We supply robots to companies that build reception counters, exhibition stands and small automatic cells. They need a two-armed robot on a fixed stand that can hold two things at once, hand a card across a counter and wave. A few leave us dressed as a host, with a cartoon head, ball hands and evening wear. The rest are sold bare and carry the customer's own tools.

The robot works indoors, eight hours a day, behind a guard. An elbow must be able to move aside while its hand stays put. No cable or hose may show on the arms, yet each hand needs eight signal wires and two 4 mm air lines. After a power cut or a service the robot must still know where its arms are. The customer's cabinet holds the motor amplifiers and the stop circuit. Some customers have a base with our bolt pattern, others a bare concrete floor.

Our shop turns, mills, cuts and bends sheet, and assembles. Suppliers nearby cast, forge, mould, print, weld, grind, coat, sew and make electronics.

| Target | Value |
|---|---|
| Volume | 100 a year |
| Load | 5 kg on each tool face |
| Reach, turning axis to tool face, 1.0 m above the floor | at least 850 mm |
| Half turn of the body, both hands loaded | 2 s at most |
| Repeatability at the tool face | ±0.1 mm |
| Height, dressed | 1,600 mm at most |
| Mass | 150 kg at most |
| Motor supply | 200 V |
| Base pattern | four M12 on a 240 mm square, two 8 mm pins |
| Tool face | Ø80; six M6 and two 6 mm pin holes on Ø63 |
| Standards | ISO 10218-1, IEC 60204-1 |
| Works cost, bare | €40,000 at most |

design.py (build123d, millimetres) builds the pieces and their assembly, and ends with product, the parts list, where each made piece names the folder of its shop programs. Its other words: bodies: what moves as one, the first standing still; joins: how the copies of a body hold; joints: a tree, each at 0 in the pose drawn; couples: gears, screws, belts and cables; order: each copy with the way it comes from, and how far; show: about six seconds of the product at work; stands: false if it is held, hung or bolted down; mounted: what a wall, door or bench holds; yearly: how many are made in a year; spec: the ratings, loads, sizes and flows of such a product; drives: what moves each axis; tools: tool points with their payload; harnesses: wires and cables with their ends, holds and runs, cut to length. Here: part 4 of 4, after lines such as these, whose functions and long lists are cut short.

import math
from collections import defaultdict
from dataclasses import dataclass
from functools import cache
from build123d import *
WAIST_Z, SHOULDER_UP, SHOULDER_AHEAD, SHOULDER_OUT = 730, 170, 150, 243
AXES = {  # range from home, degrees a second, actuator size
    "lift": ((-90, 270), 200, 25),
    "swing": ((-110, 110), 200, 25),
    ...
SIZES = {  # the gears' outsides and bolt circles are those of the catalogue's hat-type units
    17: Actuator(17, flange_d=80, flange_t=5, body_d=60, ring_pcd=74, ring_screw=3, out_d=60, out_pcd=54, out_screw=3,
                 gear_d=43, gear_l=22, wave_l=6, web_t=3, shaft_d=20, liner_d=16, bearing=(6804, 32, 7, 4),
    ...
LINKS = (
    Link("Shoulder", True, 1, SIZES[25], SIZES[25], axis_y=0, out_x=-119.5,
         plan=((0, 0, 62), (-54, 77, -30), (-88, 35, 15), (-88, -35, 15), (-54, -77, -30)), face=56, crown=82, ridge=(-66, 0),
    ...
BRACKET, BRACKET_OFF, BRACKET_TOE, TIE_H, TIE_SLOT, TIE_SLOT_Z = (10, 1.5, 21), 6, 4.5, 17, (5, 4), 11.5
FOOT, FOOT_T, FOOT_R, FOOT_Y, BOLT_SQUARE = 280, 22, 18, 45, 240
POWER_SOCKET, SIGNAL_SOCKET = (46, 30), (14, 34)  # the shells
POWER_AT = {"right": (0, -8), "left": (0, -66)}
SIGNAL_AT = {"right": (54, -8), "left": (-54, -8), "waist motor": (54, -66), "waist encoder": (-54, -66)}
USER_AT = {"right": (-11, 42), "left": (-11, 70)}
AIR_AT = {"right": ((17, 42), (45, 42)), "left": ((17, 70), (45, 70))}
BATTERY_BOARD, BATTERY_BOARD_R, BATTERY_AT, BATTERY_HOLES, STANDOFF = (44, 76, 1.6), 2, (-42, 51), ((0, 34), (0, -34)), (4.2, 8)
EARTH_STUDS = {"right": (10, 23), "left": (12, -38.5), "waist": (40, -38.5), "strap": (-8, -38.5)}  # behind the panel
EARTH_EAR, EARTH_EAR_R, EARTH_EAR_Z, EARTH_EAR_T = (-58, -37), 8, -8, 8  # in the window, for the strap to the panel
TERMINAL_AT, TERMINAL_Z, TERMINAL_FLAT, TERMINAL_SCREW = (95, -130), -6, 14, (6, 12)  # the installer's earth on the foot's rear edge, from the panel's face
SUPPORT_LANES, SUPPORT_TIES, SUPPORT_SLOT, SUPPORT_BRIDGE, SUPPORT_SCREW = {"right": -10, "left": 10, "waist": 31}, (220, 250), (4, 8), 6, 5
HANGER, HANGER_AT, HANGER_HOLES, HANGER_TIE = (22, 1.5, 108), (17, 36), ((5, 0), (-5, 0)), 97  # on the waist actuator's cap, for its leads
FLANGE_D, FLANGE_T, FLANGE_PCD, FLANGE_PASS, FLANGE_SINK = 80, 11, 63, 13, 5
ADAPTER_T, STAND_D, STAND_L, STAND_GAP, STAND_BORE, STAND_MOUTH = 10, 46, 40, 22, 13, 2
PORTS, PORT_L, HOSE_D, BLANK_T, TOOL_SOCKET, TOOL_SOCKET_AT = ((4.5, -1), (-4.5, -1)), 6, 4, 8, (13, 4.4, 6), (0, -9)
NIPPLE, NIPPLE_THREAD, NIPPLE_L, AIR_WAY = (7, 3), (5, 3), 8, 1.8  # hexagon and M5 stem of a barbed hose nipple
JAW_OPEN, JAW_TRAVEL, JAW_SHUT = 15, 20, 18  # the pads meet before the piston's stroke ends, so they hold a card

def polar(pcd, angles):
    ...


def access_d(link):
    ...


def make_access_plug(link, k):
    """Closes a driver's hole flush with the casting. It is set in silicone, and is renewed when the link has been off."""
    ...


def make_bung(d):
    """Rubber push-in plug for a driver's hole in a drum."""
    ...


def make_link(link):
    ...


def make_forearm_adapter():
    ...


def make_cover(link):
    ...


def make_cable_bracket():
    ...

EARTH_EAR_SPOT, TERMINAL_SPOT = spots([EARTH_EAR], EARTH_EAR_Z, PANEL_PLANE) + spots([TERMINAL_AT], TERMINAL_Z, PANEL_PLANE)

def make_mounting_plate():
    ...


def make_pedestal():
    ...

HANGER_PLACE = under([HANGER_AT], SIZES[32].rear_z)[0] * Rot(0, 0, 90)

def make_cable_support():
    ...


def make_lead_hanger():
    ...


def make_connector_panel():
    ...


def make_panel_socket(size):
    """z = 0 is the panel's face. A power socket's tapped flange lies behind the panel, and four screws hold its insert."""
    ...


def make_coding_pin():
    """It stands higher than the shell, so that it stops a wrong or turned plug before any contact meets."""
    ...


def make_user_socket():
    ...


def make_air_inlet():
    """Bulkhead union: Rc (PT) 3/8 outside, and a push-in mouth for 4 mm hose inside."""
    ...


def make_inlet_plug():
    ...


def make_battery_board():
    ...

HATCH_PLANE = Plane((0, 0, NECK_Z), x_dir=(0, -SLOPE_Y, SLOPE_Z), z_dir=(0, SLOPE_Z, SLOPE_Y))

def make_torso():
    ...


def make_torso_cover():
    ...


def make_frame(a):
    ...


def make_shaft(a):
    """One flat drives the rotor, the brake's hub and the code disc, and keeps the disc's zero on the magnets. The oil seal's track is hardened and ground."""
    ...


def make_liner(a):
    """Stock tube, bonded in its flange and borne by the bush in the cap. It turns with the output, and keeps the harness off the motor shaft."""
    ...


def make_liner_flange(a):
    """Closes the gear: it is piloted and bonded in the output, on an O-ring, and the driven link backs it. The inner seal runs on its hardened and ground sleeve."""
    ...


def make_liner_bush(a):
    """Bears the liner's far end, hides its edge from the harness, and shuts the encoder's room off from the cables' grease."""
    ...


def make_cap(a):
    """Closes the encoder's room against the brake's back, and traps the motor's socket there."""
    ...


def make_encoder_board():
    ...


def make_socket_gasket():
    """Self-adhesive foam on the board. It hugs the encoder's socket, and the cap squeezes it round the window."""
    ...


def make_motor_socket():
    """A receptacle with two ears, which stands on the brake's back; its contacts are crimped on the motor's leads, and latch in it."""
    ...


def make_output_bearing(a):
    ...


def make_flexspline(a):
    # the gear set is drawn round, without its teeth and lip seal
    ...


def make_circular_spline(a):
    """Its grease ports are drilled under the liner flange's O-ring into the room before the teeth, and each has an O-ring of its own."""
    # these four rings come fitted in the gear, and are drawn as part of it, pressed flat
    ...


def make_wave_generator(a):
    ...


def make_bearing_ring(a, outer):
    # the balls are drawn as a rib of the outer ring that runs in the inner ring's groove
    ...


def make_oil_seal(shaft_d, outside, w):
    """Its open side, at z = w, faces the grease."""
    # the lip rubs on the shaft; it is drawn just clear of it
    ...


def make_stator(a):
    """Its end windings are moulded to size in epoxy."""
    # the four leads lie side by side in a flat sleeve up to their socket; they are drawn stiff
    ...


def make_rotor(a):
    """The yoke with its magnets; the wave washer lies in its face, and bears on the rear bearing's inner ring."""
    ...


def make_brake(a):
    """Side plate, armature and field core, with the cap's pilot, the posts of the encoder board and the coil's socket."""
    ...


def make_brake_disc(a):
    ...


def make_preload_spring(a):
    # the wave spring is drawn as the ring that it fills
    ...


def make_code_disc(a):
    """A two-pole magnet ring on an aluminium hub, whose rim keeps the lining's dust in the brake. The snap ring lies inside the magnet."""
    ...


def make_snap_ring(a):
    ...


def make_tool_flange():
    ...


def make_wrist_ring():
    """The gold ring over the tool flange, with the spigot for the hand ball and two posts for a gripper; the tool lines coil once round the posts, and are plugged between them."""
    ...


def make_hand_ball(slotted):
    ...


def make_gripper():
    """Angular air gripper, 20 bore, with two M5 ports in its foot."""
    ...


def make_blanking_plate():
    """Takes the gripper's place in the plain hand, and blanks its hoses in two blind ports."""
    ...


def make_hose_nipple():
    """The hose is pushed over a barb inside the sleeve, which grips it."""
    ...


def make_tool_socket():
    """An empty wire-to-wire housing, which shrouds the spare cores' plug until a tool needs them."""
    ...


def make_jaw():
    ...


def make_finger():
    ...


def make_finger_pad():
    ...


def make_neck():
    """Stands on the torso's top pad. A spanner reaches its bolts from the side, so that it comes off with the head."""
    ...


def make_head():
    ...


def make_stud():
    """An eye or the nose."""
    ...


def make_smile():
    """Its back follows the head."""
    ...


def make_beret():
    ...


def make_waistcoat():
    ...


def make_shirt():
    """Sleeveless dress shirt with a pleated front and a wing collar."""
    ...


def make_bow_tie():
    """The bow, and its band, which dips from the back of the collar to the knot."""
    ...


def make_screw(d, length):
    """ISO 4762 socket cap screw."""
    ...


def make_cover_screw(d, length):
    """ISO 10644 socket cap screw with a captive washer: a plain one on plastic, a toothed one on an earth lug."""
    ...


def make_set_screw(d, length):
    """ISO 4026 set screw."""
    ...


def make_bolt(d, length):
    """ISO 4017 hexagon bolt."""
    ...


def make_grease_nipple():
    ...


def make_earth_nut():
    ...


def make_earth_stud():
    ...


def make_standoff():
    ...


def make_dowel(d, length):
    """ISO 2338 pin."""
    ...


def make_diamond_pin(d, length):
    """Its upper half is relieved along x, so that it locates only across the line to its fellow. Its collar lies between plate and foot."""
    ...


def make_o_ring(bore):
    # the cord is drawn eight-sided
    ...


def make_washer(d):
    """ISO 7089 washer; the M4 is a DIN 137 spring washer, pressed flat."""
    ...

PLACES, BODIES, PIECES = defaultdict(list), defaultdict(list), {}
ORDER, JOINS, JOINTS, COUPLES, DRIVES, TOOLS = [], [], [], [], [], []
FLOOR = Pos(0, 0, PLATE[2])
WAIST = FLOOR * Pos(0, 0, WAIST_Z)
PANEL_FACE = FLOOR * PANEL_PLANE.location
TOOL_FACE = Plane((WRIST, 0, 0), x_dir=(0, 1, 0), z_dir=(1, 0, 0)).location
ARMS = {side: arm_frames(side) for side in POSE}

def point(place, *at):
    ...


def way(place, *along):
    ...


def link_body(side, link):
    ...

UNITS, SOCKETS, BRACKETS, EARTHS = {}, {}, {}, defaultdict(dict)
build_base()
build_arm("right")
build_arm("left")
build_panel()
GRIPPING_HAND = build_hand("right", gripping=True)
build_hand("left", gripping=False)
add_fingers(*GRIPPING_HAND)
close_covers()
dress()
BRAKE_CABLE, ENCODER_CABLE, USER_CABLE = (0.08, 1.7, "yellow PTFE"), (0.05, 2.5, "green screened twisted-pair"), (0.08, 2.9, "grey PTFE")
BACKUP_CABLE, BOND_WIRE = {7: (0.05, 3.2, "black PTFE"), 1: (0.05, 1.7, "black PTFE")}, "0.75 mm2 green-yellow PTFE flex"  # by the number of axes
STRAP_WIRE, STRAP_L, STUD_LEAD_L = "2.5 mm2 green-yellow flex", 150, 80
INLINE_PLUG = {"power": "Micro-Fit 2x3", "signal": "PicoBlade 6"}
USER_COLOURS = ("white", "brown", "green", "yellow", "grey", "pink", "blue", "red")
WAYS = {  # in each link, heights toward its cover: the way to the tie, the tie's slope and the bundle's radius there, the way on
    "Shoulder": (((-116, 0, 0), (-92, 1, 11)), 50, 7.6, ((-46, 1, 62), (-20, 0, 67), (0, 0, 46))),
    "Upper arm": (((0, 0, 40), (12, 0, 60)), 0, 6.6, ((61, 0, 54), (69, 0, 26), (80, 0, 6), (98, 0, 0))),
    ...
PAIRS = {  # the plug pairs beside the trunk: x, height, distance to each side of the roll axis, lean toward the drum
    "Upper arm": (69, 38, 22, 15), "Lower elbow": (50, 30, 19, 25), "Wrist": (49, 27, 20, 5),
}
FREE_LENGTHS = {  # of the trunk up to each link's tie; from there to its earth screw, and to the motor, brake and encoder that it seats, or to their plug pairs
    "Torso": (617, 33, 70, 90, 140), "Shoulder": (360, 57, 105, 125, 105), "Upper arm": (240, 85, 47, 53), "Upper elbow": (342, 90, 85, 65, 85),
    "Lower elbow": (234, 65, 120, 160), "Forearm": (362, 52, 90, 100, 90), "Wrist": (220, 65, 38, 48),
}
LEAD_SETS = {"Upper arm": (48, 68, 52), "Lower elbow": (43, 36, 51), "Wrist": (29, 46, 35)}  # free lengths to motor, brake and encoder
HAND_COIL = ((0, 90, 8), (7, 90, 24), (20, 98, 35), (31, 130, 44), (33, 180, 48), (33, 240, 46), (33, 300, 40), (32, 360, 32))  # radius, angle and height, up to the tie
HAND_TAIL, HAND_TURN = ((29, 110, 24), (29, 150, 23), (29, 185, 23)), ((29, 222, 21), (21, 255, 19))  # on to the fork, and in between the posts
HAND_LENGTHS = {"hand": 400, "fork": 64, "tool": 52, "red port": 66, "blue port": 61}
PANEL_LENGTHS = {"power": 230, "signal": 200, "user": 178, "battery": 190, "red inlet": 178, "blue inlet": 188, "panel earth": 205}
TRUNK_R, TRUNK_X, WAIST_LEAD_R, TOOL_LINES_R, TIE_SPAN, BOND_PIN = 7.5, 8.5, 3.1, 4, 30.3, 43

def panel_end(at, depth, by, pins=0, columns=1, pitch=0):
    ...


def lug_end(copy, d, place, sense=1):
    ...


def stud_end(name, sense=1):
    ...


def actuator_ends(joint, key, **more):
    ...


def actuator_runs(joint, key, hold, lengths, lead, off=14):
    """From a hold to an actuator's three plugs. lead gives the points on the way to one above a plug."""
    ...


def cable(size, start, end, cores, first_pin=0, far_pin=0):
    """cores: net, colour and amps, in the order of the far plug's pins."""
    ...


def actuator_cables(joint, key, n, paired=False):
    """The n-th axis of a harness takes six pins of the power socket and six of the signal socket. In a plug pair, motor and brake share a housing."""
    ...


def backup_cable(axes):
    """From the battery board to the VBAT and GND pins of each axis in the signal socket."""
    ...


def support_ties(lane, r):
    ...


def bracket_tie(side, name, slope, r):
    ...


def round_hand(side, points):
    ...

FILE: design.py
def tool_lines(side):
    """The user's eight cores and two hoses, from the panel to the hand, where they are coiled, plugged and tied once the ring is screwed on: their ends, holds, runs and cables."""
    face, (nipples, housing, last_screw) = ARMS[side][-1] * TOOL_FACE, SOCKETS[side]
    inward, late, (*tail, fork) = way(face, 0, 0, -1), {"after": last_screw}, round_hand(side, HAND_TAIL)
    ends = {"user": panel_end(USER_AT[side], 9, "solder", 8, 3, 3),
            "tool": {"on": housing, "by": "PicoBlade 8", "at": point(face, *TOOL_SOCKET_AT, STAND_L - TOOL_SOCKET[2]), "out": inward, "row": way(face, 1, 0, 0), **late}}
    holds = {"hand": {**bracket_tie(side, "Hand", 0, TOOL_LINES_R), **late}, "fork": {"at": fork, "along": way(face * Rot(0, 0, HAND_TAIL[-1][1]), 0, 1, 0), **late}}
    runs = [["hand", HAND_LENGTHS["fork"], *tail, "fork"], *(["fork", HAND_LENGTHS[end], *round_hand(side, HAND_TURN), end] for end in ("tool", "red port", "blue port"))]
    cables = [cable(USER_CABLE, "user", "tool", [(f"USER{k}", colour, 0.5) for k, colour in enumerate(USER_COLOURS, 1)])]
    for colour, at, port, nipple in zip(("red", "blue"), AIR_AT[side], PORTS, nipples):
        ends[f"{colour} inlet"] = panel_end(at, 9, "fitting")
        ends[f"{colour} port"] = {"on": nipple, "by": "fitting", "at": point(face, *port, STAND_L - NIPPLE_L), "out": inward, **late}
        cables.append({"kind": f"{colour} PU hose", "d": HOSE_D, "from": f"{colour} inlet", "to": f"{colour} port"})
    return ends, holds, runs, cables


def plug_pairs(side, link, frame, sense):
    """One half of each pair: sense is 1 for the lead set's, -1 for the harness's."""
    x, height, off, slope = PAIRS[link.name]
    (down, onward), = polar(2 * sense, [slope])
    return {name: {"by": plug, "at": point(frame, x, link.axis_y + y, link.side * height), "out": way(frame, onward, 0, -link.side * down), "row": way(frame, 0, 1, 0),
                   "body": link_body(side, link)} for (name, plug), y in zip(INLINE_PLUG.items(), (-off, off))}


def lead_set(side, link, frame, joint, key):
    """Plugged into a roll actuator on the bench; its free plugs go into the drum ahead of it."""
    ends = {name: {**end, "mates": f"{side.title()} arm.{name}{key}"} for name, end in plug_pairs(side, link, frame, 1).items()}
    ends |= actuator_ends(joint, key, after=UNITS[joint]["cap"])
    runs = [[start, length, f"{name}{key}"] for start, length, name in zip(("power", "power", "signal"), LEAD_SETS[link.name], ("motor", "brake", "encoder"))]
    return {"name": f"{joint.capitalize()} leads", "after": f"@{joint} actuator", "ends": ends, "holds": {}, "runs": runs, "cables": actuator_cables(joint, key, 0)}


def arm_harnesses(side):
    """The arm's harness and its three lead sets. The harness is finished on the board and drawn in from the pedestal, hand end first: its plugs pass the bores one by one.

    Between the ties its cables lie loose and greased, so that each twists by itself.
    """
    frames, joints, waist, number = ARMS[side], [f"{side} {axis}" for axis in AXES], UNITS["waist"], list(ARMS).index(side) + 1
    x, hatch, lead_sets = math.copysign(TRUNK_X, SUPPORT_LANES[side]), WAIST * HATCH_PLANE.location, []
    ends, holds, runs, cables = tool_lines(side)
    ends |= {"power": panel_end(POWER_AT[side], 11, "lead", BOND_PIN, 8, 4), "signal": panel_end(SIGNAL_AT[side], 11, "lead", 42, 4, 2.5),
             "battery": {"board": SOCKETS[BATTERY_AT], "ref": f"J{number}", "keyed": "label; both sockets give the same"}, **actuator_ends(joints[0], 1)}
    holds |= {"panel": {"at": point(FLOOR, 2 * x, 22, 170), "along": [0, -0.7, 0.7]}, **support_ties(side, TRUNK_R), "torso": bracket_tie(side, "Torso", 0, TRUNK_R)}
    runs += [{"via": [end, length, "panel"], **({"cover": "braid"} if end in ("power", "signal") else {})} for end, length in PANEL_LENGTHS.items()]
    length, _, *leads = FREE_LENGTHS["Torso"]
    trunk = ["panel", 75, "support 1", TIE_SPAN, "support 2", length, point(waist["place"], x, 0, waist["size"].rear_z), point(waist["place"], x, 0, 10), "torso"]
    onward = [point(hatch, 118, x, -56), point(UNITS[joints[0]]["place"], 0, 0, SIZES[25].rear_z + 3)]
    runs += actuator_runs(joints[0], 1, "torso", leads, lambda p: [point(hatch, 140, 2 * x, -40)] * (p.Y < -SHOULDER_AHEAD))
    for key, (link, frame, joint) in enumerate(zip(LINKS, frames, joints[1:]), 2):
        (before, slope, r, after), (length, _, *leads), name = WAYS[link.name], FREE_LENGTHS[link.name], link.name.lower()
        before, after = ([point(frame, px, py, link.side * height) for px, py, height in points] for points in (before, after))
        holds[name] = bracket_tie(side, link.name, slope, r)
        trunk += [length, *onward, *before, name]
        onward, mouth, axis = after, Vector(after[-1]), Vector(way(UNITS[joint]["place"]))
        if link.rolled:
            runs += actuator_runs(joint, key, name, leads, lambda p: [list(Vector(after[0]) + (p - mouth - axis * (p - mouth).dot(axis)) / 2)], off=10)
            ends |= actuator_ends(joint, key)
        else:
            runs += [[name, lead, f"{pair}{key}"] for pair, lead in zip(INLINE_PLUG, leads)]
            ends |= {f"{pair}{key}": {**end, "mates": f"{joint.capitalize()} leads.{pair}"} for pair, end in plug_pairs(side, link, frame, -1).items()}
            lead_sets.append(lead_set(side, link, frame, joint, key))
    for name, (copy, place) in EARTHS[side].items():
        ends[f"{name} earth"] = lug_end(copy, 3, place)
        runs.append([name, FREE_LENGTHS[name.capitalize()][1], f"{name} earth"])
    ends["panel earth"] = stud_end(side)
    trunk += [HAND_LENGTHS["hand"], *onward, *round_hand(side, HAND_COIL), "hand"]
    lugs = [f"power.{BOND_PIN}", "panel earth.1", *(f"{name} earth.1" for name in EARTHS[side])]  # twin-wire lugs
    cables += [backup_cable(len(joints)), *(c for n, joint in enumerate(joints) for c in actuator_cables(joint, n + 1, n, f"power{n + 1}" in ends))]
    return [*lead_sets, {"name": f"{side.title()} arm", "after": f"Tool flange-{number}", "ends": ends, "holds": holds, "runs": [trunk, *runs],
                         "wires": [["PE", a, b, BOND_WIRE] for a, b in zip(lugs, lugs[1:])], "cables": cables}]


def waist_harness():
    """Plugged in and tied to the hanger on the bench, and let down the column ahead of the actuator; the rest is done through the window."""
    unit, bench = UNITS["waist"], {"after": "Lead hanger-1"}
    ends = {"power": panel_end(SIGNAL_AT["waist motor"], 11, "lead", 8, 2, 5), "signal": panel_end(SIGNAL_AT["waist encoder"], 11, "lead", 6, 2, 3),
            "battery": {"board": SOCKETS[BATTERY_AT], "ref": "J3"}, "panel earth": stud_end("waist"), **actuator_ends("waist", 0, **bench)}
    holds = {**support_ties("waist", WAIST_LEAD_R),
             "hanger": {"tie": "Lead hanger-1", "at": point(unit["place"] * HANGER_PLACE, 0, BRACKET_OFF + HANGER[1] + WAIST_LEAD_R, HANGER_TIE), "along": [0, 0, 1], **bench}}
    runs = [["power", 290, "support 1"], ["signal", 290, "support 1"], ["signal", 115, "battery"], ["support 1", TIE_SPAN, "support 2", 295, "hanger"]]
    runs += actuator_runs("waist", 0, "hanger", (130, 110, 125), lambda p: [], off=20)
    runs.append(["power", STUD_LEAD_L, "panel earth"])
    return {"name": "Waist", "after": "@waist actuator", "ends": ends, "holds": holds, "runs": runs, "wires": [["PE", "power.7", "panel earth.1", BOND_WIRE]],
            "cables": [*actuator_cables("waist", 0, 0), backup_cable(1)]}


def earth_strap():
    """Bonds the panel to the pedestal whichever plugs are out, and is long enough to hold the panel aside."""
    ends = {"pedestal": lug_end(SOCKETS[EARTH_EAR], 4, FLOOR * EARTH_EAR_SPOT), "panel": stud_end("strap", -1)}
    bow = point(PANEL_FACE, (EARTH_EAR[0] + EARTH_STUDS["strap"][0]) / 2, EARTH_EAR[1], -0.45 * STRAP_L)
    return {"name": "Earth strap", "after": SOCKETS[EARTH_EAR], "ends": ends, "holds": {}, "runs": [["pedestal", STRAP_L, bow, "panel"]],
            "wires": [["PE", "pedestal.1", "panel.1", STRAP_WIRE]]}


HARNESSES = [earth_strap(), waist_harness(), *arm_harnesses("right"), *arm_harnesses("left")]


def posture(waist, right, left, grip):
    arms = {f"{side} {axis}": angle for side, angles in (("right", right), ("left", left)) for axis, angle in zip(AXES, angles)}
    return {"waist": waist, **arms, "upper finger": grip, "lower finger": grip}


AT_REST = (0,) * len(AXES)
OFFERING, WAVE_IN, WAVE_OUT = (15, 8, 65, -20, -40, -25, -90), (-85, 45, -85, -28, 20, -10, 90), (-85, 45, -85, 8, 20, -60, 90)
SHOW = [
    {"move": posture(-30, (35, -8, 25, 15, 30, -15, 90), (-15, 12, -20, 8, -20, -20, -40), 0), "seconds": 1.1},
    {"move": {"upper finger": JAW_SHUT, "lower finger": JAW_SHUT}, "seconds": 0.3},
    {"move": posture(15, OFFERING, WAVE_IN, JAW_SHUT), "seconds": 1.6},
    {"move": posture(15, OFFERING, WAVE_OUT, JAW_SHUT), "seconds": 0.6},
    {"move": posture(15, OFFERING, WAVE_IN, 0), "seconds": 0.6},
    {"move": posture(5, (15, -15, 10, 10, 0, 0, 0), (-15, 15, -10, 10, 0, 0, 0), 0), "seconds": 1.3},
    {"move": posture(0, AT_REST, AT_REST, 0), "seconds": 0.6},
]


def copies(name, piece):
    return [place * piece for place in PLACES[name]]


if __name__ == "__main__":
    assembly = Compound(children=[
        *copies("Mounting plate", make_mounting_plate()),  # Mounting plate
        *copies("Pedestal", make_pedestal()),  # Pedestal
        *copies("Cable support", make_cable_support()),  # Cable support
        *copies("Encoder board", make_encoder_board()),  # Encoder board
        *copies("Torso", make_torso()),  # Torso
        *copies("Cable bracket", make_cable_bracket()),  # Cable bracket
        *copies("Shoulder link", make_link(LINKS[0])),  # Shoulder link
        *copies("Upper arm link", make_link(LINKS[1])),  # Upper arm link
        *copies("Upper elbow link", make_link(LINKS[2])),  # Upper elbow link
        *copies("Lower elbow link", make_link(LINKS[3])),  # Lower elbow link
        *copies("Forearm link", make_link(LINKS[4])),  # Forearm link
        *copies("Wrist link", make_link(LINKS[5])),  # Wrist link
        *copies("Shoulder plug 1", make_access_plug(LINKS[0], 0)),  # Shoulder plug 1
        *copies("Shoulder plug 2", make_access_plug(LINKS[0], 1)),  # Shoulder plug 2
        *copies("Shoulder plug 3", make_access_plug(LINKS[0], 2)),  # Shoulder plug 3
        *copies("Upper elbow plug 1", make_access_plug(LINKS[2], 0)),  # Upper elbow plug 1
        *copies("Upper elbow plug 2", make_access_plug(LINKS[2], 1)),  # Upper elbow plug 2
        *copies("Upper elbow plug 3", make_access_plug(LINKS[2], 2)),  # Upper elbow plug 3
        *copies("Forearm plug 1", make_access_plug(LINKS[4], 0)),  # Forearm plug 1
        *copies("Forearm plug 2", make_access_plug(LINKS[4], 1)),  # Forearm plug 2
        *copies("Forearm plug 3", make_access_plug(LINKS[4], 2)),  # Forearm plug 3
        *copies("Shoulder cone plug", make_access_plug(LINKS[0], 4)),  # Shoulder cone plug
        *copies("Forearm cone plug", make_access_plug(LINKS[4], 4)),  # Forearm cone plug
        *copies("Bung", make_bung(access_d(LINKS[2]))),  # Bung
        *copies("Grease nipple", make_grease_nipple()),  # Grease nipple
        *copies("Forearm adapter", make_forearm_adapter()),  # Forearm adapter
        *copies("Lead hanger", make_lead_hanger()),  # Lead hanger
        *copies("Diamond pin", make_diamond_pin(8, 28)),  # Diamond pin
        *copies("Hose nipple", make_hose_nipple()),  # Hose nipple
        *copies("Tool flange", make_tool_flange()),  # Tool flange
        *copies("Connector panel", make_connector_panel()),  # Connector panel
        *copies("Standoff", make_standoff()),  # Standoff
        *copies("Earth stud", make_earth_stud()),  # Earth stud
        *copies("Power socket", make_panel_socket(POWER_SOCKET)),  # Power socket
        *copies("Signal socket", make_panel_socket(SIGNAL_SOCKET)),  # Signal socket
        *copies("Waist socket", make_panel_socket(SIGNAL_SOCKET)),  # Waist socket
        *copies("User socket", make_user_socket()),  # User socket
        *copies("Air inlet", make_air_inlet()),  # Air inlet
        *copies("Inlet plug", make_inlet_plug()),  # Inlet plug
        *copies("Earth nut", make_earth_nut()),  # Earth nut
        *copies("Battery board", make_battery_board()),  # Battery board
        *copies("Wrist ring", make_wrist_ring()),  # Wrist ring
        *copies("Gripper jaw", make_jaw()),  # Gripper jaw
        *copies("Gripper", make_gripper()),  # Gripper
        *copies("Tool socket", make_tool_socket()),  # Tool socket
        *copies("Slotted hand ball", make_hand_ball(slotted=True)),  # Slotted hand ball
        *copies("Blanking plate", make_blanking_plate()),  # Blanking plate
        *copies("Hand ball", make_hand_ball(slotted=False)),  # Hand ball
        *copies("Finger", make_finger()),  # Finger
        *copies("Finger pad", make_finger_pad()),  # Finger pad
        *copies("Shoulder cover", make_cover(LINKS[0])),  # Shoulder cover
        *copies("Upper arm cover", make_cover(LINKS[1])),  # Upper arm cover
        *copies("Upper elbow cover", make_cover(LINKS[2])),  # Upper elbow cover
        *copies("Lower elbow cover", make_cover(LINKS[3])),  # Lower elbow cover
        *copies("Forearm cover", make_cover(LINKS[4])),  # Forearm cover
        *copies("Wrist cover", make_cover(LINKS[5])),  # Wrist cover
        *copies("Torso cover", make_torso_cover()),  # Torso cover
        *copies("Neck", make_neck()),  # Neck
        *copies("Shirt", make_shirt()),  # Shirt
        *copies("Waistcoat", make_waistcoat()),  # Waistcoat
        *copies("Bow tie", make_bow_tie()),  # Bow tie
        *copies("Head", make_head()),  # Head
        *copies("Eye", make_stud()),  # Eye
        *copies("Nose", make_stud()),  # Nose
        *copies("Smile", make_smile()),  # Smile
        *copies("Beret", make_beret()),  # Beret
        *copies("Frame 32", make_frame(SIZES[32])),  # Frame 32
        *copies("Shaft 32", make_shaft(SIZES[32])),  # Shaft 32
        *copies("Bearing outer ring 32", make_bearing_ring(SIZES[32], outer=True)),  # Bearing outer ring 32
        *copies("Bearing inner ring 32", make_bearing_ring(SIZES[32], outer=False)),  # Bearing inner ring 32
        *copies("Oil seal 32", make_oil_seal(SIZES[32].shaft_d, *SIZES[32].oil_seal)),  # Oil seal 32
        *copies("Stator 32", make_stator(SIZES[32])),  # Stator 32
        *copies("Rotor 32", make_rotor(SIZES[32])),  # Rotor 32
        *copies("Brake 32", make_brake(SIZES[32])),  # Brake 32
        *copies("Brake disc 32", make_brake_disc(SIZES[32])),  # Brake disc 32
        *copies("Code disc 32", make_code_disc(SIZES[32])),  # Code disc 32
        *copies("Cap 32", make_cap(SIZES[32])),  # Cap 32
        *copies("Output bearing 32", make_output_bearing(SIZES[32])),  # Output bearing 32
        *copies("Flexspline 32", make_flexspline(SIZES[32])),  # Flexspline 32
        *copies("Circular spline 32", make_circular_spline(SIZES[32])),  # Circular spline 32
        *copies("Wave generator 32", make_wave_generator(SIZES[32])),  # Wave generator 32
        *copies("Preload washer 32", make_preload_spring(SIZES[32])),  # Preload washer 32
        *copies("Snap ring 32", make_snap_ring(SIZES[32])),  # Snap ring 32
        *copies("Liner seal 32", make_oil_seal(*SIZES[32].liner_seal)),  # Liner seal 32
        *copies("Liner 32", make_liner(SIZES[32])),  # Liner 32
        *copies("Liner flange 32", make_liner_flange(SIZES[32])),  # Liner flange 32
        *copies("Liner bush 32", make_liner_bush(SIZES[32])),  # Liner bush 32
        *copies("O-ring 82x1", make_o_ring(SIZES[32].flange_ring)),  # O-ring 82x1
        *copies("O-ring 117x1", make_o_ring(SIZES[32].brim_ring)),  # O-ring 117x1
        *copies("Frame 25", make_frame(SIZES[25])),  # Frame 25
        *copies("Shaft 25", make_shaft(SIZES[25])),  # Shaft 25
        *copies("Bearing outer ring 25", make_bearing_ring(SIZES[25], outer=True)),  # Bearing outer ring 25
        *copies("Bearing inner ring 25", make_bearing_ring(SIZES[25], outer=False)),  # Bearing inner ring 25
        *copies("Oil seal 25", make_oil_seal(SIZES[25].shaft_d, *SIZES[25].oil_seal)),  # Oil seal 25
        *copies("Stator 25", make_stator(SIZES[25])),  # Stator 25
        *copies("Rotor 25", make_rotor(SIZES[25])),  # Rotor 25
        *copies("Brake 25", make_brake(SIZES[25])),  # Brake 25
        *copies("Brake disc 25", make_brake_disc(SIZES[25])),  # Brake disc 25
        *copies("Code disc 25", make_code_disc(SIZES[25])),  # Code disc 25
        *copies("Cap 25", make_cap(SIZES[25])),  # Cap 25
        *copies("Output bearing 25", make_output_bearing(SIZES[25])),  # Output bearing 25
        *copies("Flexspline 25", make_flexspline(SIZES[25])),  # Flexspline 25
        *copies("Circular spline 25", make_circular_spline(SIZES[25])),  # Circular spline 25
        *copies("Wave generator 25", make_wave_generator(SIZES[25])),  # Wave generator 25
        *copies("Preload washer 25", make_preload_spring(SIZES[25])),  # Preload washer 25
        *copies("Snap ring 25", make_snap_ring(SIZES[25])),  # Snap ring 25
        *copies("Liner seal 25", make_oil_seal(*SIZES[25].liner_seal)),  # Liner seal 25
        *copies("Liner 25", make_liner(SIZES[25])),  # Liner 25
        *copies("Liner flange 25", make_liner_flange(SIZES[25])),  # Liner flange 25
        *copies("Liner bush 25", make_liner_bush(SIZES[25])),  # Liner bush 25
        *copies("O-ring 64x1", make_o_ring(SIZES[25].flange_ring)),  # O-ring 64x1
        *copies("O-ring 91x1", make_o_ring(SIZES[25].brim_ring)),  # O-ring 91x1
        *copies("Frame 20", make_frame(SIZES[20])),  # Frame 20
        *copies("Shaft 20", make_shaft(SIZES[20])),  # Shaft 20
        *copies("Bearing outer ring 20", make_bearing_ring(SIZES[20], outer=True)),  # Bearing outer ring 20
        *copies("Bearing inner ring 20", make_bearing_ring(SIZES[20], outer=False)),  # Bearing inner ring 20
        *copies("Oil seal 20", make_oil_seal(SIZES[20].shaft_d, *SIZES[20].oil_seal)),  # Oil seal 20
        *copies("Stator 20", make_stator(SIZES[20])),  # Stator 20
        *copies("Rotor 20", make_rotor(SIZES[20])),  # Rotor 20
        *copies("Brake 20", make_brake(SIZES[20])),  # Brake 20
        *copies("Brake disc 20", make_brake_disc(SIZES[20])),  # Brake disc 20
        *copies("Code disc 20", make_code_disc(SIZES[20])),  # Code disc 20
        *copies("Cap 20", make_cap(SIZES[20])),  # Cap 20
        *copies("Output bearing 20", make_output_bearing(SIZES[20])),  # Output bearing 20
        *copies("Flexspline 20", make_flexspline(SIZES[20])),  # Flexspline 20
        *copies("Circular spline 20", make_circular_spline(SIZES[20])),  # Circular spline 20
        *copies("Wave generator 20", make_wave_generator(SIZES[20])),  # Wave generator 20
        *copies("Preload washer 20", make_preload_spring(SIZES[20])),  # Preload washer 20
        *copies("Snap ring 20", make_snap_ring(SIZES[20])),  # Snap ring 20
        *copies("Liner seal 20", make_oil_seal(*SIZES[20].liner_seal)),  # Liner seal 20
        *copies("Liner 20", make_liner(SIZES[20])),  # Liner 20
        *copies("Liner flange 20", make_liner_flange(SIZES[20])),  # Liner flange 20
        *copies("Liner bush 20", make_liner_bush(SIZES[20])),  # Liner bush 20
        *copies("O-ring 52x1", make_o_ring(SIZES[20].flange_ring)),  # O-ring 52x1
        *copies("O-ring 75x1", make_o_ring(SIZES[20].brim_ring)),  # O-ring 75x1
        *copies("Frame 17", make_frame(SIZES[17])),  # Frame 17
        *copies("Shaft 17", make_shaft(SIZES[17])),  # Shaft 17
        *copies("Bearing outer ring 17", make_bearing_ring(SIZES[17], outer=True)),  # Bearing outer ring 17
        *copies("Bearing inner ring 17", make_bearing_ring(SIZES[17], outer=False)),  # Bearing inner ring 17
        *copies("Oil seal 17", make_oil_seal(SIZES[17].shaft_d, *SIZES[17].oil_seal)),  # Oil seal 17
        *copies("Stator 17", make_stator(SIZES[17])),  # Stator 17
        *copies("Rotor 17", make_rotor(SIZES[17])),  # Rotor 17
        *copies("Brake 17", make_brake(SIZES[17])),  # Brake 17
        *copies("Brake disc 17", make_brake_disc(SIZES[17])),  # Brake disc 17
        *copies("Code disc 17", make_code_disc(SIZES[17])),  # Code disc 17
        *copies("Cap 17", make_cap(SIZES[17])),  # Cap 17
        *copies("Output bearing 17", make_output_bearing(SIZES[17])),  # Output bearing 17
        *copies("Flexspline 17", make_flexspline(SIZES[17])),  # Flexspline 17
        *copies("Circular spline 17", make_circular_spline(SIZES[17])),  # Circular spline 17
        *copies("Wave generator 17", make_wave_generator(SIZES[17])),  # Wave generator 17
        *copies("Preload washer 17", make_preload_spring(SIZES[17])),  # Preload washer 17
        *copies("Snap ring 17", make_snap_ring(SIZES[17])),  # Snap ring 17
        *copies("Liner seal 17", make_oil_seal(*SIZES[17].liner_seal)),  # Liner seal 17
        *copies("Liner 17", make_liner(SIZES[17])),  # Liner 17
        *copies("Liner flange 17", make_liner_flange(SIZES[17])),  # Liner flange 17
        *copies("Liner bush 17", make_liner_bush(SIZES[17])),  # Liner bush 17
        *copies("O-ring 44x1", make_o_ring(SIZES[17].flange_ring)),  # O-ring 44x1
        *copies("O-ring 63x1", make_o_ring(SIZES[17].brim_ring)),  # O-ring 63x1
        *copies("Socket gasket", make_socket_gasket()),  # Socket gasket
        *copies("Motor socket JST PA 4", make_motor_socket()),  # Motor socket JST PA 4
        *copies("Motor socket Nano-Fit 2x2", make_motor_socket()),  # Motor socket Nano-Fit 2x2
        *copies("Coding pin", make_coding_pin()),  # Coding pin
        *copies("Spring washer M4", make_washer(4)),  # Spring washer M4
        *copies("Washer M12", make_washer(12)),  # Washer M12
        *copies("Washer M8", make_washer(8)),  # Washer M8
        *copies("Bolt M5x20", make_bolt(5, 20)),  # Bolt M5x20
        *copies("Bolt M8x20", make_bolt(8, 20)),  # Bolt M8x20
        *copies("Cover screw M3x8", make_cover_screw(3, 8)),  # Cover screw M3x8
        *copies("Cover screw M4x8", make_cover_screw(4, 8)),  # Cover screw M4x8
        *copies("Cover screw M4x10", make_cover_screw(4, 10)),  # Cover screw M4x10
        *copies("Dowel 3x8", make_dowel(3, 8)),  # Dowel 3x8
        *copies("Dowel 4x10", make_dowel(4, 10)),  # Dowel 4x10
        *copies("Dowel 5x12", make_dowel(5, 12)),  # Dowel 5x12
        *copies("Dowel 6x16", make_dowel(6, 16)),  # Dowel 6x16
        *copies("Dowel 8x28", make_dowel(8, 28)),  # Dowel 8x28
        *copies("Earth screw M3x6", make_cover_screw(3, 6)),  # Earth screw M3x6
        *copies("Earth screw M4x10", make_cover_screw(4, 10)),  # Earth screw M4x10
        *copies("Earth screw M6x12", make_cover_screw(*TERMINAL_SCREW)),  # Earth screw M6x12
        *copies("Screw M2x6", make_screw(2, 6)),  # Screw M2x6
        *copies("Screw M2x25", make_screw(2, 25)),  # Screw M2x25
        *copies("Screw M2.5x8", make_screw(2.5, 8)),  # Screw M2.5x8
        *copies("Screw M2.5x30", make_screw(2.5, 30)),  # Screw M2.5x30
        *copies("Screw M3x6", make_screw(3, 6)),  # Screw M3x6
        *copies("Screw M3x8", make_screw(3, 8)),  # Screw M3x8
        *copies("Screw M3x10", make_screw(3, 10)),  # Screw M3x10
        *copies("Screw M3x12", make_screw(3, 12)),  # Screw M3x12
        *copies("Screw M3x16", make_screw(3, 16)),  # Screw M3x16
        *copies("Screw M3x18", make_screw(3, 18)),  # Screw M3x18
        *copies("Screw M3x25", make_screw(3, 25)),  # Screw M3x25
        *copies("Screw M3x35", make_screw(3, 35)),  # Screw M3x35
        *copies("Screw M4x8", make_screw(4, 8)),  # Screw M4x8
        *copies("Screw M4x16", make_screw(4, 16)),  # Screw M4x16
        *copies("Screw M4x30", make_screw(4, 30)),  # Screw M4x30
        *copies("Screw M4x40", make_screw(4, 40)),  # Screw M4x40
        *copies("Screw M5x16", make_screw(5, 16)),  # Screw M5x16
        *copies("Screw M5x35", make_screw(5, 35)),  # Screw M5x35
        *copies("Screw M5x45", make_screw(5, 45)),  # Screw M5x45
        *copies("Screw M6x16", make_screw(6, 16)),  # Screw M6x16
        *copies("Screw M6x20", make_screw(6, 20)),  # Screw M6x20
        *copies("Screw M12x40", make_screw(12, 40)),  # Screw M12x40
        *copies("Set screw M3x5", make_set_screw(3, 5)),  # Set screw M3x5
        *copies("Set screw M6x5", make_set_screw(6, 5)),  # Set screw M6x5
    ])

product = {
    "name": "Dual-arm reception robot",
    "yearly": 100,  # of the robot, an estimate; head, hands and dress go on only a few of these
    "pieces": PIECES,
    "bodies": dict(BODIES),
    "joins": JOINS,
    "joints": JOINTS,
    "couples": COUPLES,
    "drives": DRIVES,
    "tools": TOOLS,
    "harnesses": HARNESSES,
    "order": ORDER,
    "stands": False,
    "mounted": ["Mounting plate-1"],  # by four M20 anchors, which belong to the building
    "show": SHOW,
    "spec": {
        "grams": 132000,
        "volts": 200,
        "mates": [["Tool flange-1", f"PCD {FLANGE_PCD}"], ["Pedestal-1", f"holes {BOLT_SQUARE}"]],
    },
}
